**Kick-off: hand-moved rail cart for spacewalkers, with its ground dolly**

Our customer is a start-up fitting out a commercial space station. Its crews must move themselves and their equipment along a 91 m track outside, which has no power. They need a rail cart that a spacewalker pulls by hand or a transporter tows, and a wheeled dolly to rehearse on. The first set should reach the training crew early. Volume is two sets a year.

**Track.** Rail webs are 2,000 mm apart. Heads are 12 mm thick and reach 40 mm outboard and 55 mm inboard of the web's middle. The front rail has an inner lip for guidance. The customer supplies track extrusion for the dolly.

**Needs**
- Carry 545 kg, in orbit and on the dolly, on eight square cargo frames with bars 290 mm apart.
- Stowed: within 2.7 m along the rails and 2.7 m across. Cart mass: 330 kg at most.
- Five foot-restraint sockets, each good for 475 N m. Three must reach 1.3 m from the cart's middle, along the track.
- Exposed parts survive a 550 N kick. Launch is empty, at 15 g, held at four corners.
- Hand and foot controls need 120 N at most. Crew can brake from either end. One parking brake alone, with worn lining, holds against a 550 N kick.
- Carts couple to each other and to the transporter, which will get matching halves. A loaded cart arriving at 0.3 m/s passes on 4 kN at most, without bouncing away.
- Crew can release the cart from the track without tools.
- Vacuum; cart and track may differ by 60 °C.
- Handrails: 35 × 19 mm section, 57 mm glove room.
- The dolly gives at least 250 mm of rolling travel.

**Cost and making.** Aim for $200,000 a set, before qualification. The maker is a small machining and sheet-metal shop with three-axis machines. There is no money for moulds, dies or casting patterns.

**Design reasoning**

**What loads the cart**

I start with a mass estimate of 283 kg for the cart. Loaded, that is 828 kg, and at 0.3 m/s it carries ½ × 828 × 0.3² = 37 J. At launch, 283 kg × 15 g = 41.6 kN, or 10.4 kN a corner. The crew loads it harder than the cargo does. A kick on a restraint standing 0.71 m from a pivot, plus the restraint's own moment, gives 550 × 0.71 + 475 = 865 N m.

The track has no power, so propulsion, braking, locking and coupling are all mechanical. There are no cables or hoses.

**A frame between two rails**

The frame is four channels, 200 × 50 × 10 mm, in 7075-T6, mitred into a rectangle 1,380 mm along the rails and 2,250 mm across. In aluminium the channels weigh about 56 kg. In steel they would weigh about 160 kg and take the cart past 330 kg. A frame milled from plate would be stiffer, but it costs a huge billet and long machining. Channel, sawn and drilled, suits the cost aim, but 7075 is seldom stocked in this section: a source must be found. 7075 welds badly, so I screw and dowel the corners to square posts.

Each launch lug hangs below its dowels. Across the rails, the lower 12 mm dowel takes 10.4 × 163/94 = 18 kN, or 160 MPa in shear.

Five ribs carry a 4 mm deck in three panels. Eight grids stand on posts above it, and two raised covers close a shallow bay under some of them.

The brake stations reach 534 mm beyond the frame. On the front and rear beams they would make the cart 3.3 m wide, so they stand on the side beams, one at each end along the track. Both stand near the rear rail, where their shoes can press on its flat head.

**Staying on rails that grow and shrink**

Each corner has a bogie with two 60 mm wheels on the rail head and a keeper roller beneath it. A 60 °C difference changes the 2 m gauge by 23 × 10⁻⁶ × 2,000 × 60 = 2.8 mm. Guiding on both rails would jam. Side rollers therefore grip only the front rail, with 0.6 mm of play, and the rear bogies float. The inner brake linings have 4 mm of rail left beside them, enough for both movements.

For release, a T-handle pulls each keeper roller 36 mm outward, which leaves it 6 mm clear of the head. A sprung plunger locks it in or out. The same plunger serves the drawbars, the coupler and, with a thicker bolt on a tower, the arms. That makes ten locks of one family.

**Brakes worked by a glove**

A lining with friction 0.45 needs 550/0.45 = 1,220 N to hold the kick. Hydraulics would bring fluid and seals into vacuum. A rigid linkage would lose its force with the first wear. I use a lever, pushrod and rocker that press the shoe through a stack of disc springs. Twenty degrees of lever moves the tappet 4.5 mm and ends at about 2,780 N. The hand then needs 2,780 × 36/131 × 48/560 = 65 N before friction and the return spring, and I expect about 100 N.

Each station has two lanes: a dynamic brake, and a parking brake held by a pawl on one of two teeth. With 2 mm of lining gone I estimate 1,700 N on the last tooth, which holds 765 N.

A kick mustn't reach the linkage. On the 560 mm lever it puts 550 × 560/82 = 3.8 kN on a 20 mm stop pin in the rear foot. The pin stands out 69 mm to that lever, so it bends with 330 MPa. It is a hardened dowel.

The pedal that frees the pawl faces outward, where a stray boot could press it and let a loaded cart roll into someone. A guard, bent from 8 mm plate and screwed to the front foot, therefore stands before it and 35 mm above it. A boot has to come over the guard and then down, or round its open rear end, and finds about 260 × 230 mm of room there. A kick on the guard's free end bends it with 550 × 264/1,387 = 105 MPa. The parking lever swings inboard of it, the brake lever stands over 500 mm nearer the rear rail, and the nearest arm's collar passes 17 mm outside it.

The shoes also lift the cart. With both brakes of one side on, the nearest keeper takes 5.46 kN × 1,347/1,160 = 6.3 kN. Its double-row bearing is rated at 10 kN at rest.

**Reach that folds away**

Sockets fixed 1.3 m out would, with their 136 mm collars, overrun the stowed length and stand in the way of a coupled cart. Telescopic arms would need long slides with little play. I use three arms that swing about a vertical pin and lock every 30 degrees. Each is routed from 52 mm 7075 plate and pocketed between diagonal ribs, which resist twist. The lock sits 80 mm from the pivot and takes 865/0.08 = 10.8 kN on a 16 mm bolt. The other two sockets stand on fixed pedestals.

**Meeting another cart**

A plain spring would stop 37 J in 40 mm with about 1.9 kN, but then throw the cart back. Each drawbar therefore holds a spring that wedges a slit bronze cone onto a steel rod. The spring stores about 30 J over its stroke, and friction takes the rest. Disc springs behind the cone's seat limit the wedging.

One end has a fork and the other an eye, so any two carts couple. Run out by 170 mm, the coupling pin is 1,284 mm from the cart's middle. At full stroke it is still 20 mm ahead of the brake levers.

**The dolly**

Welded 6061 box sections carry the supplied track on four bought casters. The rail holes are drilled after welding, so the gauge holds. The worst caster carries about 360 kg and is rated for 500. Rubber buffers between the bogies stop the cart in pairs, so that it doesn't slew.

**Making and assembling two sets a year**

With no tooling money, everything the shop makes is milled, turned, sawn, laser-cut, bent or coiled. Load-carrying blocks are 7075, welded tubes 6061, and the bent covers and pedal guards 5052. Hard pins and rollers are 420 stainless, and mostly slide against bronze or aluminium, because like metals can cold-weld in vacuum. Where steel still rubs on steel, as at the pawls, there is a vacuum grease with MoS2. Bearings, disc springs, linings, dowels, buffers and casters are bought.

Two dowels fit only if their holes agree. The bare frame is screwed up with its brackets, the holes are reamed through both pieces, and each pair is marked and kept together. After coating come the drawbars, calipers and pedestals, then arms, stations, handrails, bogies and deck. The cart is set on the rails, and the keepers are shimmed and fitted last. Linings are held by one screw each, and a tappet screw resets their gap.

**Check against the brief**

- Payload, 545 kg: eight frames provided; the strength of ribs and wheels to be worked out, loaded rolling to be tested.
- Stowed size: met, 2.45 m along and 2.43 m across, of 2.7 m each. With drawbars and keepers out it is 2.61 by 2.50 m.
- Mass: 286 kg by estimate, 1% more than I start with, as the two pedal guards add 2.8 kg; to be weighed. The dolly adds about 124 kg.
- Reach: met, 1.45 m against 1.3 m, with an arm locked 14 degrees off straight out.
- Restraint moment: a socket's two 10 mm dowels shear with 475/0.037/78.5 = 164 MPa. To be tested. At the fixed pedestals a restraint load puts about 210 MPa on the 8 mm dowels if screw friction is ignored, so those screws must stay tight: their preload has to be worked out, or hardened dowels fitted.
- Kick: the stop pin sees 330 MPa, the brake lever 191 MPa and the pedal guard 105 MPa, under yields of at least 600, about 500 and about 190 MPa. Other exposed parts are to be worked out and tested.
- Launch, 15 g: lug dowels at 160 MPa if shared evenly; the worst corner is to be worked out, then tested.
- Control forces: about 100 N at the brake lever, 115 N at the parking handle and 90 N at the pedal, all to be tested, since friction in vacuum is uncertain. Whichever exceeds 120 N needs a longer lever.
- Braking from either end: met, as each has its own brakes.
- Parking with worn lining: 765 N against 550 N by estimate with 2 mm gone, to be tested. Missed at the full 3 mm unless the tappet screw has reset the gap, which otherwise takes 4 of the tappet's 4.3 mm: a wear mark at 2 mm must be added, to show when to reset it.
- Coupling: a fork and an eye on each cart; latching to be tested.
- Bump: I expect 3.5 kN at most and 48 J or more taken up. Up to 15 J of it comes back, so the latch has to hold the cart; to be tested.
- Vacuum: no hydraulics; the dry-filmed and greased sliding pairs are to be tested.
- Release without tools: met, knobs and T-handles free all four keepers.
- Temperature difference: met for the gauge, as 2.8 + 0.6 = 3.4 mm fits the 4 mm beside the linings.
- Handrails: section met, 35 × 19 mm. Glove room of 57 mm nominally met: it is 62 mm, and 62 − 2 − 2.75 = 57.25 mm over two screw heads of an access cover behind the side rail. That cover is cut from 2 mm sheet, because 2.5 mm would leave 56.75 mm and miss by 0.25 mm. The tolerances of sheet and standoff must stay within the 0.25 mm in hand, or the standoffs be lengthened.
- Dolly travel: met, 325 mm against 250 mm.
- Cost, $200,000 a set: not costed; to be priced before release. One lock family, shared left and right parts and bought bearings serve it.
- Early first set: not shown; a schedule has to be made.

Some weak spots stay open. At full braking the keeper presses the rail with an estimated 370 MPa, close to where it would first mark; the customer has yet to confirm the track's alloy. The two left arms share some space, so the rear one must be set first; a label for this isn't in the model yet.

The pedal's guard stops a boot that swings straight inward, but one that comes down behind it, or slants in past its open rear end, can still free a parking brake. How easily a suited boot gets in, on purpose or astray, is to be tested. If a stray one does, the guard's rear end and top must be closed further.

design.py (build123d, millimetres) builds the pieces and their assembly, and ends with product, the parts list, where each made piece names the folder of its shop programs. Its other words: bodies: what moves as one, the first standing still; joins: how the copies of a body hold; joints: a tree, each at 0 in the pose drawn; stops: copies that meet at the end of a range; loops: pins that close a linkage; couples: gears, screws, belts and cables; followers: pushed along until they touch; springs: their two ends; order: each copy with the way it comes from, and how far; show: about six seconds of the product at work; carries: the load of its use; yearly: how many are made in a year; spec: the ratings, loads, sizes and flows of such a product; tools: tool points with their payload; tolerances: datums, sizes and fits that matter, by piece. Part 1 of 4:

FILE: design.py
"""X runs along the rails, Y across them. At 0.6 of their yield, exposed pieces bear a kick of 550 N, the sockets a foot restraint's 475 N m
and the launch lugs 15 g. Stainless 420 is bought quenched and tempered (yield 600 MPa); all edges are broken.
Slides that a glove may touch have a bonded dry film of MoS2; pins, catches and close fits have a vacuum grease with MoS2."""

import math

from build123d import *


# Ground dolly
CASTER_H, CASTER_WHEEL_D, CASTER_TRAIL, CASTER_X = 340, 250, 60, 815
CASTER_PLATE, CASTER_HOLES = (175, 140, 8), [(x, y) for x in (-70, 70) for y in (-52.5, 52.5)]  # standard top plate, holes 140 x 105 for M12
CASTER_HEADINGS = {(-1, -1): 150, (1, -1): 115, (-1, 1): 150, (1, 1): -55}
PAD_L, PAD_W, PAD_T = 180, 140, 20
BOX_L, BOX_W, BOX_H, BOX_WALL = 1820, 120, 140, 5
BOX_Z = CASTER_H + PAD_T
CROSS_X = 625

# Rails: v runs outward from the web's middle, h upward from the running face
GAUGE, RAIL_H = 2000, 200
RAIL_ENDS = (-1075, BOX_L // 2)  # both rails run on to the left of their beams
RAIL_Z = BOX_Z + BOX_H + RAIL_H
RAIL_FOOT_W, RAIL_FOOT_T, RAIL_WEB, HEAD_T, HEAD_OUT, HEAD_IN = 100, 10, 8, 12, 40, 55
LIP_UP, LIP_DOWN = 6, 30  # the guide rail's inner lip
RAIL_BOLTS = [(x, v) for x in (-690, -230, 230, 690) for v in (-32, 32)]
TRAVEL = (-245, 80)  # what keeps the brake shoes on the dolly's rail, with the buffers squeezed; the station's track is 91 m long
STOP_L, STOP_VS, STOP_H, STOP_SINK, STOP_BOLTS = 36, (-40, 60), 56, 12, (-24, 24)  # two stops stand on each rail between the bogies, so that a bump doesn't slew the cart
BUFFER_D, BUFFER_L, BUFFER_PLATE, BUFFER_STUD, BUFFER_AT = 40, 32, 2, 28, (40, 36)  # each takes 57 J in 16 mm; a pair stops the loaded cart's 37 J (0.3 m/s) with 4.1 kN each
TOW_EYE = (-885, -165)  # x, h on the guide rail, whose x runs to the left

# Frame and deck
HALF_X, HALF_Y = 690, 1125
BEAM_H, BEAM_FLANGE, BEAM_WALL, BEAM_Z = 200, 50, 10, 725
BEAM_TOP, BEAM_MID = BEAM_Z + BEAM_H, BEAM_Z + BEAM_H // 2
POST_W, POST_H = 40, 178
POST_SIDE_HOLES, POST_END_HOLES = (47, 75), (-33, 0, 33)
POST_DOWELS = (-61, 61)  # through the end beam: 15 g along the rails puts 17.6 kN on the lower one, which shears with 156 MPa
RIB_YS, RIB_H, RIB_FLANGE, RIB_WALL = (-790, -400, 45, 520, 750), 150, 50, 6
RIB_L = 2 * (HALF_X - BEAM_FLANGE) - 2
RIB_DECK_HOLES = [(x, back) for k, x in enumerate(range(-560, 561, 160)) for back in [(14, 36)[k % 2]]]
CLEAT_W, CLEAT_REACH, CLEAT_WALL, CLEAT_H, CLEAT_HOLES = 44, 100, 12, 110, (-35, 35)
CLEAT_BEAM_HOLE, CLEAT_RIB_HOLE = 29, 75
PANEL_T, SEAM_GAP = 4, 1
DECK_Z = BEAM_TOP + PANEL_T
SEAMS = (-HALF_Y, RIB_YS[1] - RIB_FLANGE // 2, RIB_YS[4] - RIB_FLANGE // 2, HALF_Y)
SIDE_DECK_YS, END_DECK_XS = (-1040, -760, -480, -370, -90, 170, 420, 670, 780, 1040), (-560, -280, 0, 280, 560)
FITTING_W, FITTING_T, FITTING_LOW, FITTING_HIGH, FITTING_SINK = 60, 30, 650, 860, 11
FITTING_SCREWS, FITTING_DOWELS, FITTING_DOWEL_D = (-46, -20), (-76, 18), 12  # at 15 g the lower dowel shears with 160 MPa
DOWEL_D, DOWEL_L, DOWEL_IN = 8, 20, 11  # two locate each unit on its seat, in holes that are reamed through both
ACCESS_AT, ACCESS_W, ACCESS_T = (-172, 860), 120, 2  # thin, as its screw heads take from the side handrail's glove room
ACCESS_SCREWS, ACCESS_PORT_D = [(y, z) for y in (-48, 48) for z in (-48, 48)], 25

# Raised covers, grids, studs and handrails
COVER_T, COVER_H, COVER_BEND, COVER_POST_D, COVER_SKIRT_GAP, COVER_RELIEF = 4, 43, 4, 24, 2, 4
STEM_COVER, CROSS_COVER = (430, 418, -911), (1360, 496, -452)  # length, width, centre y
GRID, GRID_BAR, GRID_T, GRID_EDGE, GRID_PITCH, GRID_Y0, GRID_POST_H = 290, 22, 16, 4, 438, -887, 111
GRID_CELLS = [(-1, 0), (0, 0), (1, 0), (-1, 1), (1, 1), (-1, 2), (1, 2), (1, 3)]
GRID_CORNERS = [(x * GRID / 2, y * GRID / 2) for x in (-1, 1) for y in (-1, 1)]
GRID_CENTRES = [(i * GRID_PITCH, GRID_Y0 + j * GRID_PITCH) for i, j in GRID_CELLS]
GRID_FEET = [(x + u, y + v) for x, y in GRID_CENTRES for u, v in GRID_CORNERS]
COVER_REST, COVER_REST_SCREWS = (56, 20), (-18, 18)  # under the middle of each field
STOWAGE, STOWAGE_AT, STUD_PITCH = (70, 206, 6), (295, 850), 170
STOWAGE_BASE, STOWAGE_BASE_X, STOWAGE_BASE_SCREWS = (200, 216, 1.5), 330, [(x, y) for x in (-82, 82) for y in (-90, 90)]
END_STUD = (-200, 815)
HANDRAIL_W, HANDRAIL_T, HANDRAIL_EDGE, STANDOFF_H = 35, 19, 8, 62
END_HANDRAIL, SIDE_HANDRAIL = (155, 838, 280), (-350, 893, 540)  # middle, height, span

# Bogies: x from the bogie's middle, v and h as on the rail
BOGIE_X, BOGIE_HALF, BOGIE_FACE, BOGIE_LOW, BOGIE_TOP = 555, 78, 14, 8, 130
BEAM_V, BEAM_LOW = HALF_Y - GAUGE // 2, BEAM_Z - RAIL_Z
STOP_XS = {s: end - s * (BOGIE_X - BOGIE_HALF - BUFFER_L - STOP_L // 2) for s, end in zip((-1, 1), TRAVEL)}  # by the way the cart runs; the trailing bogies meet them
BOGIE_SCREWS = [(x, h) for x in (-45, 45) for h in (75, 112)]
BEARING_BORE, BEARING_D, BEARING_W, BEARING_SEAT, JOURNAL_D = 15, 32, 9, 31.98, 14.99  # 6002, in an N7 seat and on a g6 journal; clearance C5, as seat and tyre close its outer ring
ROLLER_D, ROLLER_W, ROLLER_LIP, ROLLER_GAP, TYRE_D, WHEEL_X, HUB_SHOULDER = 44, 25, 2.5, 3, 60, 50, 2
ROLLER_CONE, ROLLER_CONE_L = 3.5, 8  # the free end leads onto the rail from 4 aside
ROLLER_PLAY = 0.6  # of keeper and side rollers
SHIM_T = 1.5  # each keeper's shim is picked from 0.5 to 2.5, so that its play is right whatever the extruded rail and beam measure
AXLE_PILOT_D, AXLE_PILOT, AXLE_COLLAR_D, AXLE_WASHER_T = 12, 6, 20, 2.5
SIDE_ROLLER_X = -55
OUTER_ROLLER_V, INNER_ROLLER_V = HEAD_OUT + ROLLER_D / 2 + ROLLER_PLAY, -HEAD_IN - ROLLER_D / 2 - ROLLER_PLAY
GUIDE_ARM_W, GUIDE_ARM_SCREWS = 34, (62, 88)

# Keepers. With both brakes of a side full on, the rear roller takes 6.3 kN: its bearing, centred under the tread, is rated 10 kN at rest,
# and the tread presses the rail with 370 MPa
KEEPER_ROLLER_D, KEEPER_ROLLER_W, KEEPER_CONE_L, KEEPER_LIP_D, KEEPER_COLLAR_D = 70, 30, 5, 41, 27
KEEPER_BEARING_BORE, KEEPER_BEARING_D, KEEPER_BEARING_W, KEEPER_SEAT, KEEPER_JOURNAL_D = 20, 47, 20.6, 46.98, 19.99  # 3204 with clearance C4, in an N7 seat and on a g6 journal
KEEPER_H, KEEPER_NOSE = -HEAD_T - KEEPER_ROLLER_D / 2 - ROLLER_PLAY, HEAD_OUT - ROLLER_LIP
KEEPER_D, KEEPER_PULL, KEEPER_FROM, KEEPER_TO, KEEPER_HALF = 25, 36, 80, 130, 35
KEEPER_BOLTS, KEEPER_LOCK_V, KEEPER_KEY_V, KEEPER_KEY_D, KEEPER_FLANGE_T = [(-55, 97), (55, 97)], 110, 120, 8, 16
HANDLE_V, HANDLE_D, HANDLE_L, HANDLE_LOW, HANDLE_STEM_D = 200, 28, 190, 57, 16

# Sprung lock plunger: z = 0 on the face that it is screwed into. A pin in its bolt runs in a C-shaped gate. Shut, it lies in a notch and no pull opens it;
# lifted out of the notch and given a quarter turn, the bolt is free to rise, or to latch by itself; turned back at the top, it rests open
LOCK_D, LOCK_THREAD, LOCK_PITCH, LOCK_NOSE, LOCK_OUT, LOCK_LIFT, LOCK_TIP = 12, 18, 1.5, 18, 12.5, 14, 1.5
LOCK_AF, LOCK_H, LOCK_SPRING_Z, LOCK_STEM_D, KNOB_D, KNOB_H, KNOB_PIN_Z = 22, 44, 10, 7, 38, 20, 16
GATE_Z, GATE_PIN_D, GATE_PIN_L, GATE_W, GATE_FLOOR, GATE_NOTCH, GATE_TURN = 5.5, 4, 16, 4.2, -2.3, 1, -90
LOCK_OPEN = LOCK_LIFT - GATE_NOTCH
OVERRUN, ARM_OVERRUN = 1, 0.5  # a stop lies so many mm or degrees beyond the last lock hole, so that the bolt always finds it
TOWER_H, TOWER_AF, TOWER_THREAD, TOWER_TAP, ARM_BOLT_D = 70, 30, 24, 21, 16  # an arm's lock stands on a tower, which guides a thicker bolt and lifts the knob a glove's room over the brake shaft

# Swing arms: z = 0 at an arm's top. A kick at the socket with the restraint's twist gives 865 N m, the launch 810:
# 10.8 kN on the lock's bolt (190 MPa), or 15.4 kN on the hardened stop
ARM_L, ARM_T, ARM_TIP_T, ARM_HUB_R, ARM_TIP_HALF, ARM_SLOPE_FROM = 710, 52, 22, 48, 68, 90
ARM_END = ARM_L + ARM_TIP_HALF
ARM_STOWED, ARM_STEP, ARM_SWING = 16, 30, 120
ARM_PIVOTS = {"right": (1, -1010, 875), "left front": (-1, -190, 835), "left rear": (-1, 635, 875)}  # side, y, top; the left front arm passes under its neighbour
ARM_SKIN, ARM_RIB, ARM_WALL, ARM_BAYS, ARM_BAY, ARM_BAYS_FROM = 8, 8, 9, 5, 104, 110  # diagonal ribs take the restraint's twist
ARM_PLATE_AT = 370
PIVOT_X, PIVOT_D, LUG_R, LUG_NOSE_R, LUG_T, BRACKET_BACK = 72, 20, 50, 24, 18, 16
BRACKET_BOLTS, BRACKET_DOWELS = [(y, z) for y in (-32, 32) for z in (-64, 12)], [(y, -26) for y in (-32, 32)]
BUSH_D, BUSH_L, BUSH_FLANGE_D, BUSH_FLANGE_T, END_PLAY = 25, 17, 34, 3, 0.2
LUG_LOW, LUG_HIGH = -ARM_T - BUSH_FLANGE_T, BUSH_FLANGE_T + END_PLAY
INDEX_R, INDEX_RIM, INDEX_T, INDEX_SEAT, INDEX_BORE = 80, 17, 12.5, 10, 36  # the plate stands close under the lug, so that the lock works in shear
INDEX_STOP_R, INDEX_STOP_D, INDEX_SCREW_R, INDEX_SCREWS, INDEX_DOWELS = 56, 12, 35, (90, 270), (0, 180)
INDEX_TURN = ARM_STOWED - 90 + ARM_SWING // 2
SHEAR_PIN_D, SHEAR_PIN_L = 10, 30  # hardened; two key each index plate and each socket
REST_AT, REST_Z, REST_L = 310, -17, 95

# Foot restraint sockets: 12 positions, 30 degrees apart. At 475 N m a socket's dowels shear with 165 MPa, or its worst screw pulls with 180 MPa
SOCKET_FLANGE_D, SOCKET_FLANGE_T, SOCKET_STEM_D, SOCKET_POST_H, SOCKET_PILOT_D = 130, 10, 62, 180, 20
SOCKET_BOLTS, SOCKET_FOOT_DOWELS = [(x, y) for x in (-37.5, 37.5) for y in (-37.5, 37.5)], [(k * 37.5, k * 20) for k in (-1, 1)]
BAND_D, BAND_H, COLLAR_D, COLLAR_T, COLLAR_BORE, SOCKET_D, SOCKET_H, SOCKET_BORE, SOCKET_FLOOR = 76, 72, 136, 8, 56, 72, 116, 51, 30
SOCKET_SCREW_R, SOCKET_CLOCKS, SOCKET_GROOVE, SOCKET_PIN_IN = 18.5, 12, 80, 16
PEDESTAL_Y, PEDESTAL_X, PEDESTAL_Z, PEDESTAL_W = 410, 50, 990, 100
PEDESTAL_BOLTS, PEDESTAL_DOWELS = [(y, z) for y in (-30, 30) for z in (836, 898)], [(y, 867) for y in (-30, 30)]

# Brake stations: x outward and y upward from the brake shaft's axis
SHAFT_X, SHAFT_Z, SHAFT_D, SHAFT_BUSH_D, SHAFT_PIN_D, BOSS = 885, 945, 25, 30, 8, 25
FOOT_T, NEAR_FOOT_Y, FAR_FOOT_Y, FOOT_BOLTS, FOOT_DOWELS = 50, 240, 918, (-122, -82, -44), (-102, -63)
LEG_D, LEG_WALL, LEG_LEAN, LEG_FROM, LEG_PIN, LEG_SOCKET, LEG_TOP = 38, 4, 26, 55, 88, 120, 566
HOLD_D, HOLD_AT, HOLD_SPAN, HOLD_OUT, HOLD_BEND = 18, 320, 115, 138, 36
STRUT_D, STRUT_WALL, STRUT_Y, STRUT_LOW, STRUT_BEND, STRUT_IN = 22, 2, 690, 190, 55, 8
BAR_COLLAR_D, BAR_COLLAR_L, BAR_COLLAR_YS = 52, 30, (560, 760)
GUARD_T, GUARD_H, GUARD_SLOT = 6, 270, 38  # a gloved finger comes out of a slot wider than 36
LEVER_D, LEVER_PIN_D, HUB_T, HUB_R, HUB_SOCKET = 24, 8, 38, 28, (32, 60, 88)  # lever's end, pin, mouth
BRAKE_Y, BRAKE_LEAN, BRAKE_L, GRIP_L, GRIP_SPIGOT_D = 1012, 35, 560, 115, 16
PARK_Y, PARK_LEAN, PARK_OFFSET, PARK_L, PARK_LANE_Y = 535, 17, -70, 450, 968  # it swings past the fixed socket's collar with 60 to spare
PARK_HANDLE_L, PARK_HANDLE_H, PARK_HANDLE_T, PARK_HANDLE_IN = 300, 100, 16, 50
BRAKE_SWING, CRANK_L, LINK_T, LINK_PIN_D, LINK_BUSH_D, LINK_BUSH_L, EYE_R = 20, 48, 12, 8, 11, 13, 12
# Both levers stop, off and on, at one hardened pin in the rear foot: a kick's 3.8 kN bends it with 330 MPa, and none of it reaches rods and rockers
BRAKE_STOP_D, BRAKE_STOP_L, BRAKE_STOP_R, BRAKE_STOP_LEAN = 20, 120, 82, -80
CRANK_T = 2 * (BRAKE_Y - HUB_T / 2 - BUSH_FLANGE_T - END_PLAY - PARK_LANE_Y)
SHAFT_FLOAT, SHAFT_COLLAR_D, SHAFT_COLLAR_T = 1.5, 40, 16  # the rear foot locates the shaft; in the front one it floats, as the frame grows more with heat
SHAFT_COLLAR_Y = FAR_FOOT_Y - FOOT_T / 2 - BUSH_FLANGE_T - END_PLAY - SHAFT_COLLAR_T / 2
SHAFT_FROM, SHAFT_TO = NEAR_FOOT_Y - FOOT_T / 2 - BUSH_FLANGE_T - SHAFT_FLOAT, BRAKE_Y + HUB_T / 2 + BUSH_FLANGE_T + END_PLAY
RATCHET_T, RATCHET_R, TEETH = 16, 70, (11, 19)  # the lever is pulled to the last tooth that the hand reaches
TOOTH_VEE, TOOTH_ROOT, TOOTH_FLANK, TOOTH_LAND, TOOTH_UNDERCUT = 8, 2.1, 3, 1.5, 2  # a notch is a vee whose rounded root leaves a flat flank; land and undercut in degrees
NOSE_VEE, NOSE_R, NOSE_ANGLE, NOSE_FLANK, NOSE_BACK = 8.5, 2, 40, 26, 16  # the pawl's wedge, likewise
RATCHET_Y = NEAR_FOOT_Y + FOOT_T / 2 + BUSH_FLANGE_T + SHAFT_FLOAT + RATCHET_T / 2
PAWL_AT, PAWL_T, PAWL_PIVOT_D, PAWL_SPRING_X, PAWL_SEAT_Y, PAWL_STOP_L, PAWL_PLAY = (82, 69), 15.5, 24, 118, 23, 35, 0.25
PAWL_COLLAR = RATCHET_Y - NEAR_FOOT_Y - (FOOT_T + PAWL_T) / 2 - PAWL_PLAY
SEAT_BLOCK, SEAT_SCREWS = (36, 14, 2 * (RATCHET_Y - NEAR_FOOT_Y) - FOOT_T), (-11, 11)
PEDAL_AT, PEDAL_SLOPE, PEDAL_W, PEDAL_L, PEDAL_T, PEDAL_SCREWS = (184, 2), 40, 186, 100, 20, (-30, 30)
# A plate before the pedal stops boots that swing straight inward; its rear end is open. A kick on its free end bends it with 105 MPa
PEDAL_GUARD_X, PEDAL_GUARD_L, PEDAL_GUARD_H, PEDAL_GUARD_T, PEDAL_GUARD_BEND, PEDAL_GUARD_SCREWS = (32, 280), 260, 130, 8, 16, [(50, 0), (114, 44)]

# Brake units over the flat rail: x outward from the side beam. The shoe presses on the rail's head, and the nearest keeper roller pulls from below. A lever's swing
# moves its tappet 4.5: 1 closes the gap, 1.2 goes into the keepers' play and the frame's give, and the rest squeezes the disc springs from 1680 to 2780 N, for about
CALIPER_HALF, CALIPER_REACH, CALIPER_BACK, CALIPER_LOW, CALIPER_DECK, CALIPER_TOP = 42, 72, 30, 730, 766, 876
CALIPER_Y, LANE = (BRAKE_Y + PARK_LANE_Y) // 2, (BRAKE_Y - PARK_LANE_Y) // 2
CALIPER_BOLTS, CALIPER_DOWELS = [(-LANE, 748), (LANE, 748), (0, 826), (0, 864)], (748, 800)
ROCKER_X, ROCKER_Z, ROCKER_PIN_D, FLAG_H, FLAG_FROM = 16, 846, 10, 200, 80
ROCKER_T, ROCKER_BUSH_D = 11.5, 13
ROCKER_L, PUSHROD_L = SHAFT_X - CRANK_L - HALF_X - ROCKER_X, SHAFT_Z - ROCKER_Z
ROCKER_SWING = math.degrees(math.asin(CRANK_L * math.sin(math.radians(BRAKE_SWING)) / ROCKER_L))
PUSHROD_W, PUSHROD_T = 24, 20
TAPPET_X, TAPPET_D, TAPPET_TOP, TAPPET_HEAD_T, TAPPET_PIN_Z = 52, 28, 814, 8, 774
TAPPET_TRAVEL = round((TAPPET_X - ROCKER_X) * math.sin(math.radians(ROCKER_SWING)), 1)
ADJUSTER_AF, ADJUSTER_HEAD_T, ADJUSTER_L, ADJUSTER_TOP = 19, 6, 21, 828  # it sets the shoe's gap, 3 either way
SHOE_D, SHOE_GAP, LINING_T, SHOE_T, SHOE_STEM_D, SHOE_GIVE, STACK_H, STACK_DISCS = 38, 1, 8, 7, 12, 3.6, 23.4, 13  # the stack is 26.65 free
SHOE_Z = RAIL_Z + SHOE_GAP + LINING_T
TAPPET_Z = SHOE_Z + SHOE_T + STACK_H

# Drawbars: z, or the guide's and the couplers' x, runs outward from the side beam. Each coupler sits on its absorber's rod, a fork on the right and an eye
# on the left. Run out, they stand ahead of the brake levers even at full stroke, so that two carts couple and buffer on them
ABSORBER_Z, ABSORBER_D, ABSORBER_FROM, ABSORBER_TO, ABSORBER_STROKE, DRAWBAR_OUT, DRAWBAR_CATCH = 748, 46, 4, 322, 40, 170, 5.5
GUIDE_L, GUIDE_HALF, GUIDE_H, GUIDE_FLANGE, GUIDE_FLANGE_T, GUIDE_BEARING, GUIDE_BOSS_FROM, GUIDE_LOCK_X, GUIDE_KEY_X, GUIDE_KEY_Y = 260, 30, 58, 60, 24, 95, 205, 230, 220, 40
GUIDE_LOCK_Y = ABSORBER_D / 2 - DRAWBAR_CATCH + LOCK_NOSE + LOCK_OUT
GUIDE_BOLTS, GUIDE_DOWELS = [(y, z) for y in (-34, 34) for z in (-3, 17)], [(y, 7) for y in (-51, 51)]
COUPLER_AT, COUPLER_HALF, COUPLER_H, COUPLER_SEAT, COUPLER_PIN_X, COUPLER_NOSE = ABSORBER_TO + ABSORBER_STROKE, 20, 18, 24, 62, 22
COUPLER_SLOT, COUPLER_FORK, COUPLER_FLARE, COUPLER_TOP, COUPLER_RAMP = 12, 35, 5, 29.5, 30
TONGUE_T, TONGUE_EYE = 10, (19, 13.5)  # the eye floats 3.5 each way across the track

# The spring, at 370 to 1120 N, wedges a slit cone onto the rod, and the rod's drag wedges it further. At 1940 N the disc springs behind the seat have let the cone's
# flange land on a step, which keeps the rod's force under 3.5 kN. With friction 0.2 on the rod the stroke takes 69 J at 0.05 in the seat, and 48 J at 0.2; the
# loaded cart at 0.3 m/s brings 37 J, or 46 J with a rider. The taper frees itself up to friction 0.27, so that the spring always resets the rod
ROD_D, TAIL_D, TAIL_FROM, GLAND_D, GLAND_L, PISTON_T, PISTON_PIN_D = 20, 14, 56, 32, 25, 12, 5
SPRING_BORE, SEAT_BORE, HOLLOW_D, SEAT_H, CONE_D, CONE_TAPER, CONE_FLANGE_T, CONE_GAP, CONE_GIVE = 31, 28.5, 30, 18, 27, 15, 8, 3, 2.6
CONE_SLIT, CONE_KEY_D, CONE_KEY_L, CONE_WEB, REGULATOR_H, REGULATOR_DISCS = 2, 4, 12, 1.2, 18.8, 9  # the stack is 19.35 free

# Coil springs: wire, outside diameter, active coils, free length, fitted length
LOCK_SPRING = (1.1, 11.4, 9, 38, 30)
PAWL_SPRING = (2.2, 15, 5, 29.5, 22)
RETURN_SPRING = (3, 36, 3, 64, TAPPET_TOP - TAPPET_HEAD_T - CALIPER_DECK)
ABSORBER_SPRING = (5, 29.5, 20, 190, 170)  # shot-peened, as it works between 240 and 725 MPa

# Shop standards
RUN, FREE_RUN = 0.05, 0.1  # off a shaft's diameter; the larger where a pressed bush closes up, or aluminium shrinks onto it in the cold
COATED_RUN = 0.15  # likewise, where both faces are hard anodised and the shaft has a dry film on top
PRESS = {11: 0.05, 13: 0.05, 25: 0.07, 30: 0.07, 44: 0.08, 56: 0.1, 62: 0.1}  # interference by diameter, twice a turned face's tolerance
TIGHT = {d: round(d - (0.02 if d < 20 else 0.04), 2) for d in (3, 4, 5, 6, 8, 10, 12, 20)}  # undersize reamers for dowels
LEAD = 0.5  # lead-in chamfer
GLOVE_EDGE, GLOVE_CORNER = 2, 3  # radii on what a pressure suit brushes
KEYWAY = 4  # its depth, for a round key
PITCH = {4: 0.7, 5: 0.8, 6: 1, 8: 1.25, 10: 1.5, 12: 1.75}
TAP_DRILL = {4: 3.3, 5: 4.2, 6: 5, 8: 6.8, 10: 8.5, 12: 10.2}
CLEAR = {4: 4.5, 5: 5.5, 6: 6.6, 8: 9, 10: 11, 12: 14}
KEY = {4: 3, 5: 4, 6: 5, 8: 6, 10: 8, 12: 10}
CAP_HEAD = {4: 7, 5: 8.5, 6: 10, 8: 13, 10: 16, 12: 18}
BUTTON_HEAD = {5: 9.5, 6: 10.5, 8: 14}
NUT, THIN_NUT_H = {5: (8, 4.7), 10: (16, 8.4)}, 5
POINT = 0.3  # a drill's point, in diameters
X, Y, Z = Vector(1, 0, 0), Vector(0, 1, 0), Vector(0, 0, 1)


# Sketches and holes


def outline(points, plane=Plane.XY):
    """A closed sketch through corners (x, y) or (x, y, r): r rounds that corner, a negative r chamfers it."""
    spots, corners, edges = [Vector(*p[:2]) for p in points], [], []
    for k, p in enumerate(points):
        r, here = p[2] if len(p) > 2 else 0, spots[k]
        back, on = (spots[k - 1] - here).normalized(), (spots[(k + 1) % len(spots)] - here).normalized()
        half = math.radians(back.get_angle(on)) / 2
        reach = r / math.tan(half) if r > 0 else -r
        middle = here + (back + on).normalized() * (r / math.sin(half) - r) if r > 0 else None
        corners.append((here + back * reach, middle, here + on * reach))
    for (a, middle, b), following in zip(corners, corners[1:] + corners[:1]):
        if (a - b).length > 1e-6:
            edges.append(Edge.make_three_point_arc(a, middle, b) if middle is not None else Edge.make_line(a, b))
        if (following[0] - b).length > 1e-6:
            edges.append(Edge.make_line(b, following[0]))
    face = Face(Wire(edges))
    return plane * (face if face.normal_at().Z > 0 else -face)


def oblong(x0, y0, x1, y1, r=0, plane=Plane.XY):
    return outline([(x0, y0, r), (x1, y0, r), (x1, y1, r), (x0, y1, r)], plane)


def section(points):
    """Half the section (r, z) of a piece that is turned about Z."""
    return outline(points, Plane.XZ)


def ring(bore, outside, z0, z1, inner=0, outer=0):
    """The half section of a ring, with its inner and outer edges chamfered."""
    return section([(bore / 2, z0, -inner), (outside / 2, z0, -outer), (outside / 2, z1, -outer), (bore / 2, z1, -inner)])


def leaning(lean, up, out=0):
    """The point so far up a line that leans outward from the vertical, and so far outboard of it."""
    s, c = math.sin(math.radians(lean)), math.cos(math.radians(lean))
    return up * s + out * c, up * c - out * s


def circle_of(r, angles, z=0):
    return [(r * math.cos(math.radians(a)), r * math.sin(math.radians(a)), z) for a in angles]


def along(point, way):
    """A place at a point, with its z along a way."""
    return Plane(Vector(*point), z_dir=way).location


def sink(points, out, steps):
    """Cuts a round hole of steps (diameter, depth) at each point of a face that looks along out."""
    rim = [(0, -steps[0][1]), *[(d / 2, -depth) for d, depth in steps], *([(0, -steps[-1][1])] if steps[-1][0] else [])]
    tool = Solid.revolve(section(rim), 360, Axis.Z)
    add([along(p, out) * tool for p in points], mode=Mode.SUBTRACT)


def holes(points, out, d, depth, blind=False, above=0):
    sink(points, out, [(d, -above), (d, depth), *([(0, depth + POINT * d)] if blind else [])])


def seats(points, out, d, depth, both=False):
    """Bores with a lead-in."""
    sink(points, out, [(d + 2 * LEAD, 0), (d, LEAD), *([(d, depth - LEAD), (d + 2 * LEAD, depth)] if both else [(d, depth)])])


def pin_holes(points, out, d, depth):
    """Blind reamed holes: the drill goes on 2 beyond."""
    core = round(d - 0.2, 1)
    sink(points, out, [(d + 2 * LEAD, 0), (d, LEAD), (d, depth), (core, depth), (core, depth + 2), (0, depth + 2 + POINT * core)])


def dowel_holes(points, out):
    pin_holes(points, out, TIGHT[DOWEL_D], DOWEL_IN + 1)


def slot(middle, out, travel, d, depth):
    """Cuts a slot along Z in which a round key or pin of diameter d has this travel."""
    with BuildSketch(Plane(middle, x_dir=Z, z_dir=out)) as shape:
        SlotCenterToCenter(travel - 0.2, d + 0.2)
    extrude(shape.sketch, -depth, mode=Mode.SUBTRACT)


def thread_steps(m, depth):
    core, drilled = TAP_DRILL[m], depth + round(3 * PITCH[m])
    return [(m, depth), (core, depth), (core, drilled), (0, drilled + POINT * core)]


def tapped(points, out, m, depth):
    sink(points, out, [(m, 0), *thread_steps(m, depth)])


def countersunk(points, out, m, depth):
    """For ISO 10642 heads."""
    sink(points, out, [(2.24 * m, 0), (CLEAR[m], (2.24 * m - CLEAR[m]) / 2), (CLEAR[m], depth)])


def axle_seats(points, out):
    sink(points, out, [(AXLE_PILOT_D + 2 * LEAD, 0), (AXLE_PILOT_D, LEAD), (AXLE_PILOT_D, AXLE_PILOT + 0.5), (8, AXLE_PILOT + 0.5), *thread_steps(8, 22)])


def tube(d, wall, z0, z1, mitres=(0, 0)):
    """A tube along Z whose ends are sawn square, or at 45 degrees so that they rise (1) or fall (-1) toward +X."""
    with BuildPart() as part:
        revolve(ring(d - 2 * wall, d, z0 - d, z1 + d), Axis.Z)
        split(bisect_by=Plane((0, 0, z0), z_dir=(-mitres[0], 0, 1)))
        split(bisect_by=Plane((0, 0, z1), z_dir=(mitres[1], 0, -1)))
    return part.part


# Ground dolly


def box_section():
    half_w, half_h = BOX_W / 2, BOX_H / 2
    return oblong(-half_w, -half_h, half_w, half_h, 2 * BOX_WALL, Plane.YZ) - oblong(BOX_WALL - half_w, BOX_WALL - half_h, half_w - BOX_WALL, half_h - BOX_WALL, BOX_WALL, Plane.YZ)


def make_dolly_beam():
    with BuildPart() as beam:
        extrude(box_section(), BOX_L / 2, both=True)
        holes([(x, v, BOX_H / 2) for x, v in RAIL_BOLTS], Z, CLEAR[10], BOX_WALL)
        holes([(x, v, -BOX_H / 2) for x, v in RAIL_BOLTS], -Z, 20, BOX_WALL)  # ways in for the rail's screws
    return beam.part


def make_end_plate():
    with BuildPart() as plate:
        extrude(oblong(2 - BOX_W / 2, 2 - BOX_H / 2, BOX_W / 2 - 2, BOX_H / 2 - 2, 2 * BOX_WALL - 2), 3)
    return plate.part


def make_cross_member():
    with BuildPart() as member:
        extrude(box_section(), (GAUGE - BOX_W) / 2, both=True)
        holes([(0, 0, -BOX_H / 2)], -Z, 6, BOX_WALL)  # vent for welding
    return member.part


def make_caster_pad():
    with BuildPart() as pad:
        extrude(oblong(-PAD_L / 2, -PAD_W / 2, PAD_L / 2, PAD_W / 2, 10), PAD_T)
        holes(CASTER_HOLES, -Z, 12, PAD_T)
    return pad.part


def rail_section(lipped):
    """Corners (v, h) of a rail: foot, web and head, and on the guide rail a lip for the inner side roller."""
    foot, web, sole = RAIL_FOOT_W / 2, RAIL_WEB / 2, RAIL_FOOT_T - RAIL_H
    lip = [(HEAD_T - HEAD_IN, 0), (HEAD_T - HEAD_IN, LIP_UP), (-HEAD_IN, LIP_UP), (-HEAD_IN, -LIP_DOWN), (HEAD_T - HEAD_IN, -LIP_DOWN), (HEAD_T - HEAD_IN, -HEAD_T)]
    inner = lip if lipped else [(-HEAD_IN, 0), (-HEAD_IN, -HEAD_T)]
    return [(-foot, -RAIL_H), (foot, -RAIL_H), (foot, sole), (web + 4, sole), (web, sole + 4), (web, -HEAD_T - 4), (web + 4, -HEAD_T), (HEAD_OUT, -HEAD_T), (HEAD_OUT, 0),
            *inner, (-web - 4, -HEAD_T), (-web, -HEAD_T - 4), (-web, sole + 4), (-web - 4, sole), (-foot, sole)]


def rail(e):
    """The front (-1) or rear (1) one."""
    start, end = sorted(e * x for x in RAIL_ENDS)
    with BuildPart() as part:
        extrude(outline(rail_section(e < 0), Plane.YZ.offset(start)), end - start)
        holes([(x, v, -RAIL_H) for x, v in RAIL_BOLTS], -Z, CLEAR[10], RAIL_FOOT_T)
        holes([(e * x, v, 0) for x in STOP_XS.values() for v in STOP_BOLTS], Z, CLEAR[10], HEAD_T)
        if e < 0:
            holes([(TOW_EYE[0], RAIL_WEB / 2, TOW_EYE[1])], Y, CLEAR[10], RAIL_WEB)
    return part.part


def make_guide_rail():
    return rail(-1)


def make_flat_rail():
    return rail(1)


def make_rail_stop():
    with BuildPart() as stop:
        extrude(oblong(STOP_VS[0], 0, STOP_VS[1], STOP_H, 3, Plane.YZ), STOP_L / 2, both=True)
        sink([(0, v, STOP_H) for v in STOP_BOLTS], Z, [(18, 0), (18, STOP_SINK), (CLEAR[10], STOP_SINK), (CLEAR[10], STOP_H)])
        holes([(STOP_L / 2, *BUFFER_AT)], X, 8, STOP_L)
    return stop.part


def make_buffer():
    with BuildPart() as rubber:
        revolve(section([(0, BUFFER_PLATE), (BUFFER_D / 2, BUFFER_PLATE), (BUFFER_D / 2, BUFFER_L, 5), (0, BUFFER_L)]), Axis.Z)
    return rubber.part


def make_buffer_stud():
    with BuildPart() as stud:
        revolve(section([(0, -BUFFER_STUD), (4, -BUFFER_STUD, -LEAD), (4, 0), (BUFFER_D / 2, 0), (BUFFER_D / 2, BUFFER_PLATE), (0, BUFFER_PLATE)]), Axis.Z)
    return stud.part


EYE_BOLT_L = 17


def make_tow_eye():
    """Eye bolt DIN 580, M10."""
    with BuildPart() as eye:
        revolve(section([(0, -EYE_BOLT_L), (5, -EYE_BOLT_L, -LEAD), (5, 0), (12.5, 0), (12.5, 4), (9, 9), (0, 9)]), Axis.Z)
        with Locations(along((0, 0, 23), Y)):
            Torus(17.5, 5)
    return eye.part


def make_caster_plate():
    length, width, t = CASTER_PLATE
    with BuildPart() as plate:
        extrude(oblong(-length / 2, -width / 2, length / 2, width / 2, 10), -t)
        revolve(section([(0, -t), (46, -t), (46, -24), (15, -24), (15, -38), (24, -38), (24, -44), (0, -44)]), Axis.Z)
        holes(CASTER_HOLES, Z, CLEAR[12], t)
    return plate.part


CASTER_AXLE = (CASTER_TRAIL, 0, CASTER_WHEEL_D / 2 - CASTER_H)


def make_caster_fork():
    x, _, z = CASTER_AXLE
    with BuildPart() as fork:
        extrude(outline([(-50, -26), (62, -26), (x + 26, z - 24, 22), (x - 22, z - 24, 22)], Plane.XZ), 38, both=True)
        extrude(oblong(-90, z - 40, 130, -37.9, 0, Plane.XZ), 32, both=True, mode=Mode.SUBTRACT)
        revolve(ring(0, 96, -37.9, -24.1), Axis.Z)
        holes([(0, 0, -24)], Z, 30.1, 14)
        with Locations(along(CASTER_AXLE, Y)):
            Cylinder(10, 88)
        extrude(outline([(x - 14, z + 8), (x - 14, z + 34), (x - 120, z + 66, 6), (x - 120, z + 48, 6)], Plane.XZ.offset(38)), 8)  # wheel lock
    return fork.part


def make_caster_wheel():
    r = CASTER_WHEEL_D / 2
    with BuildPart() as wheel:
        revolve(section([(10.05, -31.8), (24, -31.8), (28, -8), (r - 42, -8), (r - 38, -27), (r, -27, 18), (r, 27, 18), (r - 38, 27), (r - 42, 8), (28, 8), (24, 31.8), (10.05, 31.8)]), Axis.Z)
    return wheel.part


# Frame. A beam lies along Y with its outer face at x = 0 and its flanges toward +X.

POST_IN = BEAM_WALL + POST_W / 2
RIB_MID = BEAM_TOP - RIB_H / 2


def channel(height, flange, wall):
    """A channel's section across Y."""
    top = height / 2
    return outline([(0, -top), (flange, -top), (flange, wall - top), (wall, wall - top), (wall, top - wall), (flange, top - wall), (flange, top), (0, top)], Plane.XZ)


def cover_posts(cover):
    length, width, y = cover
    return [(i * (length - COVER_POST_D) / 2, y + j * (width - COVER_POST_D) / 2) for i in (-1, 1) for j in (-1, 1)]


COVER_POSTS = cover_posts(STEM_COVER) + cover_posts(CROSS_COVER)
DECK_SCREWS = ([(s * (HALF_X - BEAM_FLANGE / 2), y) for s in (-1, 1) for y in SIDE_DECK_YS]
               + [(x, e * (HALF_Y - BEAM_FLANGE / 2)) for e in (-1, 1) for x in END_DECK_XS]
               + [(x, y - back) for y in RIB_YS for x, back in RIB_DECK_HOLES])
DECK_STUDS = [(s * STOWAGE_AT[0], STOWAGE_AT[1] + k * STUD_PITCH / 2) for s in (-1, 1) for k in (-1, 1)]
DECK_BASE_SCREWS = [(s * STOWAGE_BASE_X + x, STOWAGE_AT[1] + y) for s in (-1, 1) for x, y in STOWAGE_BASE_SCREWS]


def standoffs(handrail):
    middle, z, span = handrail
    return [(middle + k * span / 2, z) for k in (-1, 1)]


def side_holes(s):
    """Clearance holes (y, z, screw) in the web of the right (1) or left (-1) side beam."""
    pivots = [(y, top) for side, y, top in ARM_PIVOTS.values() if side == s]
    return ([(e * (HALF_Y - POST_IN), BEAM_MID + z, m) for e in (-1, 1) for m, heights in ((8, POST_SIDE_HOLES), (10, FITTING_SCREWS)) for z in heights]
            + [(pivot + y, top + z, 10) for pivot, top in pivots for y, z in BRACKET_BOLTS]
            + [(pivot + s * REST_AT, top + REST_Z, 8) for pivot, top in pivots]
            + [(y, SHAFT_Z + z, 10) for y in (NEAR_FOOT_Y, FAR_FOOT_Y) for z in FOOT_BOLTS]
            + [(PEDESTAL_Y + y, z, 10) for y, z in PEDESTAL_BOLTS]
            + [(CALIPER_Y + y, z, 8) for y, z in CALIPER_BOLTS]
            + [(y, ABSORBER_Z + z, 10) for y, z in GUIDE_BOLTS]
            + [(y, z, 8) for y, z in standoffs(SIDE_HANDRAIL) if s > 0])


def side_dowels(s):
    """Reamed holes (y, z) in that web."""
    return ([(pivot + y, top + z) for side, pivot, top in ARM_PIVOTS.values() if side == s for y, z in BRACKET_DOWELS]
            + [(y, SHAFT_Z + z) for y in (NEAR_FOOT_Y, FAR_FOOT_Y) for z in FOOT_DOWELS]
            + [(PEDESTAL_Y + y, z) for y, z in PEDESTAL_DOWELS]
            + [(CALIPER_Y, z) for z in CALIPER_DOWELS]
            + [(y, ABSORBER_Z + z) for y, z in GUIDE_DOWELS])


def mitred_beam(half):
    with BuildPart() as beam:
        extrude(channel(BEAM_H, BEAM_FLANGE, BEAM_WALL), half, both=True)
        for e in (-1, 1):
            split(bisect_by=Plane((0, e * half, 0), z_dir=(-1, -e, 0)))
    return beam.part


def side_beam(s):
    with BuildPart() as beam:
        add(mitred_beam(HALF_Y))
        for m in (8, 10):
            holes([(0, -s * y, z - BEAM_MID) for y, z, size in side_holes(s) if size == m], -X, CLEAR[m], BEAM_WALL)
        seats([(0, -s * y, z - BEAM_MID) for y, z in side_dowels(s)], -X, DOWEL_D, BEAM_WALL)
        seats([(0, e * (HALF_Y - POST_IN), z) for e in (-1, 1) for z in FITTING_DOWELS], -X, FITTING_DOWEL_D, BEAM_WALL)
        for d, spots in ((ACCESS_PORT_D, [(0, 0)]), (5, ACCESS_SCREWS)) if s > 0 else ():
            holes([(0, -ACCESS_AT[0] - y, ACCESS_AT[1] + z - BEAM_MID) for y, z in spots], -X, d, BEAM_WALL)
        countersunk([(0, -s * (y + CLEAT_BEAM_HOLE), RIB_MID + z - BEAM_MID) for y in RIB_YS for z in CLEAT_HOLES], -X, 8, BEAM_WALL)
        for m, spots in ((4, DECK_SCREWS), (5, COVER_POSTS)):
            holes([(HALF_X - s * x, -s * y, BEAM_H / 2) for x, y in spots if s * x > HALF_X - BEAM_FLANGE], Z, m, BEAM_WALL)
    return beam.part


def make_right_beam():
    return side_beam(1)


def make_left_beam():
    return side_beam(-1)


def make_access_cover():
    with BuildPart() as cover:
        extrude(oblong(-ACCESS_W / 2, -ACCESS_W / 2, ACCESS_W / 2, ACCESS_W / 2, 8), ACCESS_T)
        holes(ACCESS_SCREWS, -Z, CLEAR[5], ACCESS_T)
    return cover.part


def end_beam(e):
    with BuildPart() as beam:
        add(mitred_beam(HALF_X))
        web = [(s * (HALF_X - POST_IN), BEAM_MID + z) for s in (-1, 1) for z in POST_END_HOLES]
        web += [(s * BOGIE_X + x, RAIL_Z + h) for s in (-1, 1) for x, h in BOGIE_SCREWS]
        web += [*standoffs(END_HANDRAIL), END_STUD] if e < 0 else []
        holes([(0, e * x, z - BEAM_MID) for x, z in web], -X, CLEAR[8], BEAM_WALL)
        seats([(0, s * (HALF_X - POST_IN), z) for s in (-1, 1) for z in POST_DOWELS], -X, FITTING_DOWEL_D, BEAM_WALL)
        holes([(BEAM_V - v, s * BOGIE_X + x, -BEAM_H / 2) for s in (-1, 1) for x, v in KEEPER_BOLTS], -Z, CLEAR[10], BEAM_WALL)
        for m, spots in ((4, DECK_SCREWS), (5, COVER_POSTS)):
            if own := [(HALF_Y - e * y, e * x, BEAM_H / 2) for x, y in spots if e * y > HALF_Y - BEAM_FLANGE]:
                holes(own, Z, m, BEAM_WALL)
    return beam.part


def make_front_beam():
    return end_beam(-1)


def make_rear_beam():
    return end_beam(1)


def make_corner_post():
    with BuildPart() as post:
        Box(POST_W, POST_W, POST_H)
        tapped([(POST_W / 2, 0, z) for z in POST_SIDE_HOLES], X, 8, 20)
        tapped([(POST_W / 2, 0, z) for z in FITTING_SCREWS], X, 10, 20)
        seats([(POST_W / 2, 0, z) for z in FITTING_DOWELS], X, TIGHT[FITTING_DOWEL_D], POST_W)
        holes([(0, POST_W / 2, z) for z in POST_END_HOLES], Y, 8, POST_W)  # right through, so that it serves front and rear
        seats([(0, POST_W / 2, z) for z in POST_DOWELS], Y, TIGHT[FITTING_DOWEL_D], POST_W, both=True)
    return post.part


RIB_CLEAT_X = HALF_X - BEAM_WALL - CLEAT_RIB_HOLE


def make_rib():
    with BuildPart() as rib:
        extrude(channel(RIB_H, RIB_FLANGE, RIB_WALL), RIB_L / 2, both=True)
        holes([(RIB_WALL, s * RIB_CLEAT_X, z) for s in (-1, 1) for z in CLEAT_HOLES], X, CLEAR[8], RIB_WALL)
        holes([(back, x, RIB_H / 2) for x, back in RIB_DECK_HOLES], Z, 4, RIB_WALL)
    return rib.part


def make_rib_cleat():
    with BuildPart() as cleat:
        extrude(outline([(0, 0), (CLEAT_REACH, 0), (CLEAT_REACH, CLEAT_WALL), (CLEAT_WALL, CLEAT_WALL), (CLEAT_WALL, CLEAT_W), (0, CLEAT_W)]), CLEAT_H / 2, both=True)
        holes([(0, CLEAT_BEAM_HOLE, z) for z in CLEAT_HOLES], -X, 8, CLEAT_WALL)
        holes([(CLEAT_RIB_HOLE, 0, z) for z in CLEAT_HOLES], -Y, 8, CLEAT_WALL)
    return cleat.part


def make_corner_fitting():
    """The lug that a launch bolt holds; y = 0 at the beam's middle height."""
    half, low, high = FITTING_W / 2, FITTING_LOW - BEAM_MID, FITTING_HIGH - BEAM_MID
    with BuildPart() as lug:
        extrude(outline([(-half, low, 14), (half, low, 14), (half, high, 6), (-half, high, 6)]), FITTING_T)
        sink([(0, y, FITTING_T) for y in FITTING_SCREWS], Z, [(18, 0), (18, FITTING_SINK), (CLEAR[10], FITTING_SINK), (CLEAR[10], FITTING_T)])
        seats([(0, y, FITTING_T) for y in FITTING_DOWELS], Z, FITTING_DOWEL_D, FITTING_T)
        seats([(0, low + half, FITTING_T)], Z, 16, FITTING_T, both=True)
    return lug.part


# Deck


def deck_panel(k):
    y0, y1 = SEAMS[k] + SEAM_GAP / 2 * (k > 0), SEAMS[k + 1] - SEAM_GAP / 2 * (k < 2)
    own = lambda spots: [(x, y, PANEL_T) for x, y in spots if y0 < y < y1]
    with BuildPart() as panel:
        extrude(oblong(-HALF_X, y0, HALF_X, y1, 3), PANEL_T)
        countersunk(own(DECK_SCREWS), Z, 4, PANEL_T)
        for m, spots in ((6, GRID_FEET), (5, COVER_POSTS + DECK_BASE_SCREWS), (8, DECK_STUDS)):
            if own(spots):
                holes(own(spots), Z, CLEAR[m], PANEL_T)
    return panel.part


def make_front_panel():
    return deck_panel(0)


def make_middle_panel():
    return deck_panel(1)


def make_rear_panel():
    return deck_panel(2)


COVER_CORNER = COVER_POST_D + COVER_RELIEF


def over(cover, spots):
    length, width, middle = cover
    return [(x, y) for x, y in spots if abs(x) < length / 2 and abs(y - middle) < width / 2]


def cover_holes(cover):
    """(x, y, diameter) about a cover's middle: its screws, and the grid posts that pass through it."""
    screws = cover_posts(cover) + [(x + u, y) for x, y in over(cover, GRID_CENTRES) for u in COVER_REST_SCREWS]
    return [(x, y - cover[2], d) for d, spots in ((CLEAR[5], screws), (GRID_BAR + 2, over(cover, GRID_FEET))) for x, y in spots]


def raised_cover(cover):
    """A tray, open below, whose round corners lie on posts; z = 0 is the underside of its top."""
    length, width, _ = cover
    bend, low = COVER_BEND + COVER_T, COVER_T + COVER_SKIRT_GAP - COVER_H
    with BuildPart() as tray:
        extrude(oblong(-length / 2, -width / 2, length / 2, width / 2, COVER_POST_D / 2), COVER_T)
        for turn in range(0, 360, 90):
            out, half = (length / 2, width / 2) if turn % 180 == 0 else (width / 2, length / 2)
            flat, upright = Plane.XY.rotated((0, 0, turn)), Plane.XZ.rotated((0, 0, turn))
            extrude(oblong(out - bend - COVER_RELIEF, COVER_POST_D - half, out, half - COVER_POST_D, 0, flat), COVER_T, mode=Mode.SUBTRACT)
            skirt = [(out - bend - COVER_RELIEF, 0), (out - COVER_T, 0, COVER_BEND), (out - COVER_T, low), (out, low), (out, COVER_T, bend), (out - bend - COVER_RELIEF, COVER_T)]
            extrude(outline(skirt, upright), half - COVER_CORNER, both=True)
        for x, y, d in cover_holes(cover):
            holes([(x, y, COVER_T)], Z, d, COVER_T)
    return tray.part


def make_stem_cover():
    return raised_cover(STEM_COVER)


def make_cross_cover():
    return raised_cover(CROSS_COVER)


def make_cover_post():
    with BuildPart() as post:
        revolve(ring(CLEAR[5], COVER_POST_D - 2, 0, COVER_H - COVER_T, 0, LEAD), Axis.Z)
    return post.part

def make_cover_rest():
    (length, width), height = COVER_REST, COVER_H - COVER_T
    with BuildPart() as rest:
        extrude(oblong(-length / 2, -width / 2, length / 2, width / 2), height)
        tapped([(x, 0, height) for x in COVER_REST_SCREWS], Z, 5, 12)
    return rest.part


def make_grid():
    outer, inner = (GRID + GRID_BAR) / 2, (GRID - GRID_BAR) / 2
    with BuildPart() as grid:
        extrude(oblong(-outer, -outer, outer, outer, GRID_BAR / 2) - oblong(-inner, -inner, inner, inner, 12), GRID_T)
        fillet(grid.faces().filter_by(Plane.XY).edges(), GRID_EDGE)
        countersunk([(x, y, GRID_T) for x, y in GRID_CORNERS], Z, 6, GRID_T)
    return grid.part


def make_grid_post():
    with BuildPart() as post:
        revolve(ring(0, GRID_BAR, 0, GRID_POST_H, 0, LEAD), Axis.Z)
        tapped([(0, 0, 0)], -Z, 6, 16)
        tapped([(0, 0, GRID_POST_H)], Z, 6, 16)
    return post.part


def make_stowage_plate():
    w, length, t = STOWAGE
    with BuildPart() as plate:
        extrude(oblong(-w / 2, -length / 2, w / 2, length / 2, 12) - oblong(-18, -45, 18, 45, 8), t)
        holes([(0, k * STUD_PITCH / 2, t) for k in (-1, 1)], Z, CLEAR[8], t)
    return plate.part


def make_stowage_base():
    w, length, t = STOWAGE_BASE
    with BuildPart() as base:
        extrude(oblong(-w / 2, -length / 2, w / 2, length / 2, 13), t)
        holes([(x, y, t) for x, y in STOWAGE_BASE_SCREWS], Z, CLEAR[5], t)
        holes([(STOWAGE_AT[0] - STOWAGE_BASE_X, k * STUD_PITCH / 2, t) for k in (-1, 1)], Z, CLEAR[8], t)
    return base.part


def make_tether_stud():
    with BuildPart() as stud:
        revolve(section([(0, 0), (14, 0, -LEAD), (14, 8), (10, 12), (10, 24), (14, 28), (14, 36, -2), (0, 36)]), Axis.Z)
        tapped([(0, 0, 0)], -Z, 8, 19)
    return stud.part


def make_standoff():
    with BuildPart() as standoff:
        revolve(section([(0, 0), (25, 0, -LEAD), (25, 6), (21, 8), (12, 42), (12, STANDOFF_H, -LEAD), (0, STANDOFF_H)]), Axis.Z)
        tapped([(0, 0, 0)], -Z, 8, 19)
        tapped([(0, 0, STANDOFF_H)], Z, 6, 15)
    return standoff.part


def handrail(span):
    with BuildPart() as bar:
        extrude(oblong(-span / 2 - 20, -HANDRAIL_W / 2, span / 2 + 20, HANDRAIL_W / 2, 14), HANDRAIL_T)
        fillet(bar.faces().filter_by(Plane.XY).edges(), HANDRAIL_EDGE)
        countersunk([(k * span / 2, 0, HANDRAIL_T) for k in (-1, 1)], Z, 6, HANDRAIL_T)
    return bar.part


def make_end_handrail():
    return handrail(END_HANDRAIL[2])


def make_side_handrail():
    return handrail(SIDE_HANDRAIL[2])


# Bogies


def make_bogie_body():
    web, flange, ledge = BEAM_V - BEAM_WALL, BEAM_V - BEAM_FLANGE - 1, BEAM_LOW + BEAM_WALL
    with BuildPart() as body:
        side = [(BOGIE_FACE, BOGIE_LOW), (flange, BOGIE_LOW), (flange, ledge), (web, ledge), (web, BOGIE_TOP), (BOGIE_FACE, BOGIE_TOP)]
        extrude(outline(side, Plane.YZ), BOGIE_HALF, both=True)
        extrude(oblong(14 - BOGIE_HALF, BOGIE_FACE + 28, BOGIE_HALF - 14, web - 28, 12, Plane.XY.offset(BOGIE_TOP)), -70, mode=Mode.SUBTRACT)
        axle_seats([(k * WHEEL_X, BOGIE_FACE, TYRE_D / 2) for k in (-1, 1)], -Y)
        axle_seats([(SIDE_ROLLER_X, OUTER_ROLLER_V, BOGIE_LOW)], -Z)
        tapped([(0, BOGIE_FACE, h) for h in GUIDE_ARM_SCREWS], -Y, 8, 18)
        tapped([(x, web, h) for x, h in BOGIE_SCREWS], Y, 8, 18)
        tapped([(x, v, ledge) for x, v in KEEPER_BOLTS], -Z, 10, 22)
    return body.part


def make_guide_arm():
    tip, back = INNER_ROLLER_V - 15, BOGIE_FACE - 20
    with BuildPart() as arm:
        side = [(tip, BOGIE_LOW), (BOGIE_FACE, BOGIE_LOW), (BOGIE_FACE, 102), (back, 102, 4), (back, 44, 9), (tip, 44, 8)]
        extrude(outline(side, Plane.YZ), GUIDE_ARM_W / 2, both=True)
        axle_seats([(0, INNER_ROLLER_V, BOGIE_LOW)], -Z)
        holes([(0, BOGIE_FACE, h) for h in GUIDE_ARM_SCREWS], Y, CLEAR[8], 20)
    return arm.part


def make_keeper_block():
    """Its origin lies on the keeper's axis."""
    top = BEAM_LOW - SHIM_T - KEEPER_H
    under = top - KEEPER_FLANGE_T
    with BuildPart() as block:
        half = [(KEEPER_HALF, -26, 12), (KEEPER_HALF, under, 9), (BOGIE_HALF - 3, under, 4), (BOGIE_HALF - 3, top)]
        extrude(outline(half + [(-p[0], *p[1:]) for p in half[::-1]], Plane.XZ.offset(-KEEPER_TO)), KEEPER_TO - KEEPER_FROM)
        seats([(0, KEEPER_TO, 0)], Y, KEEPER_D, KEEPER_TO - KEEPER_FROM, both=True)
        holes([(x, v, top) for x, v in KEEPER_BOLTS], Z, CLEAR[10], KEEPER_FLANGE_T + 1)
        holes([(-KEEPER_HALF, KEEPER_LOCK_V, 0)], -X, LOCK_THREAD, 2 * KEEPER_HALF)  # right through, so that every lock faces inboard
        seats([(0, KEEPER_KEY_V, -26)], -Z, TIGHT[KEEPER_KEY_D], 26)
    return block.part


def make_keeper_shim():
    with BuildPart() as shim:
        extrude(oblong(7 - BOGIE_HALF, KEEPER_FROM, BOGIE_HALF - 7, BEAM_V, 4), SHIM_T)
        holes(KEEPER_BOLTS, -Z, CLEAR[10], SHIM_T)
    return shim.part


KEEPER_END = KEEPER_NOSE - KEEPER_BEARING_W + END_PLAY  # short of the bearing's face, so that the washer clamps the inner ring


def make_keeper_shaft():
    """z is the bogie's v; the lock enters along X, the key from -Y."""
    r, stem, end = (KEEPER_D - FREE_RUN) / 2, (HANDLE_STEM_D - RUN) / 2, HANDLE_V + HANDLE_D / 2
    journal, seat, collar = KEEPER_JOURNAL_D / 2, KEEPER_COLLAR_D / 2, KEEPER_FROM - KEEPER_PULL - OVERRUN - 0.5
    with BuildPart() as shaft:
        revolve(section([(0, KEEPER_END), (journal, KEEPER_END, -LEAD), (journal, KEEPER_NOSE), (seat, KEEPER_NOSE), (seat, collar, -LEAD), (r, collar),
                         (r, HANDLE_V - HANDLE_D / 2 - 1, -1), (stem, HANDLE_V - HANDLE_D / 2 - 1), (stem, end, -1), (0, end)]), Axis.Z)
        tapped([(0, 0, KEEPER_END)], -Z, 8, 20)
        holes([(r, 0, KEEPER_LOCK_V - pull) for pull in (0, KEEPER_PULL)], X, LOCK_D + 0.1, 2 * r, above=1)
        slot((0, -KEEPER_D / 2, KEEPER_KEY_V - KEEPER_PULL / 2), -Y, KEEPER_PULL + 2 * OVERRUN, KEEPER_KEY_D, KEYWAY)
        holes([(stem, 0, HANDLE_V)], X, 6, 2 * stem, above=1)
    return shaft.part


def make_keeper_handle():
    with BuildPart() as handle:
        revolve(section([(0, -HANDLE_LOW), (HANDLE_D / 2, -HANDLE_LOW, -3), (HANDLE_D / 2, HANDLE_L - HANDLE_LOW, -3), (0, HANDLE_L - HANDLE_LOW)]), Axis.Z)
        holes([(0, HANDLE_D / 2, 0)], Y, HANDLE_STEM_D, HANDLE_D)
        holes([(HANDLE_D / 2, 0, 0)], X, TIGHT[6], HANDLE_D)
    return handle.part


CLIP_Z, CLIP_GROOVE = ROLLER_LIP + 2 * BEARING_W, (33.7, 1.3)  # groove for DIN 472, 32 x 1.2
KEEPER_CLIP_Z, KEEPER_GROOVE = ROLLER_LIP + KEEPER_BEARING_W, (49.5, 1.85)  # groove for DIN 472, 47 x 1.75


def bearing_housing(outside, seat=BEARING_SEAT, lip_d=BEARING_D - 4, clip=CLIP_Z, clip_groove=CLIP_GROOVE):
    """Its bearings sit between a lip and a circlip."""
    bore, groove, lip, width = seat / 2, clip_groove[0] / 2, lip_d / 2, outside[-1][1]
    with BuildPart() as housing:
        revolve(section([(lip, 0), *outside, (bore, width, -LEAD), (bore, clip + clip_groove[1]), (groove, clip + clip_groove[1]),
                         (groove, clip), (bore, clip), (bore, ROLLER_LIP), (lip, ROLLER_LIP)]), Axis.Z)
    return housing.part


def make_roller():
    return bearing_housing([(ROLLER_D / 2, 0, -LEAD), (ROLLER_D / 2, ROLLER_W - ROLLER_CONE_L), (ROLLER_D / 2 - ROLLER_CONE, ROLLER_W)])


def make_keeper_roller():
    r = KEEPER_ROLLER_D / 2
    tread = [(r, 0, -LEAD), (r, KEEPER_ROLLER_W - KEEPER_CONE_L), (r - ROLLER_CONE, KEEPER_ROLLER_W)]
    return bearing_housing(tread, KEEPER_SEAT, KEEPER_LIP_D, KEEPER_CLIP_Z, KEEPER_GROOVE)


def make_wheel_hub():
    """Its tyre is pressed over a knurl, up to the shoulder."""
    seat = (ROLLER_D + PRESS[ROLLER_D]) / 2
    return bearing_housing([(ROLLER_D / 2 + 2, 0, -LEAD), (ROLLER_D / 2 + 2, HUB_SHOULDER), (seat, HUB_SHOULDER), (seat, ROLLER_W, -LEAD)])


def make_tyre():
    with BuildPart() as tyre:
        revolve(ring(ROLLER_D, TYRE_D, 0, ROLLER_W - HUB_SHOULDER, LEAD, 1), Axis.Z)
    return tyre.part
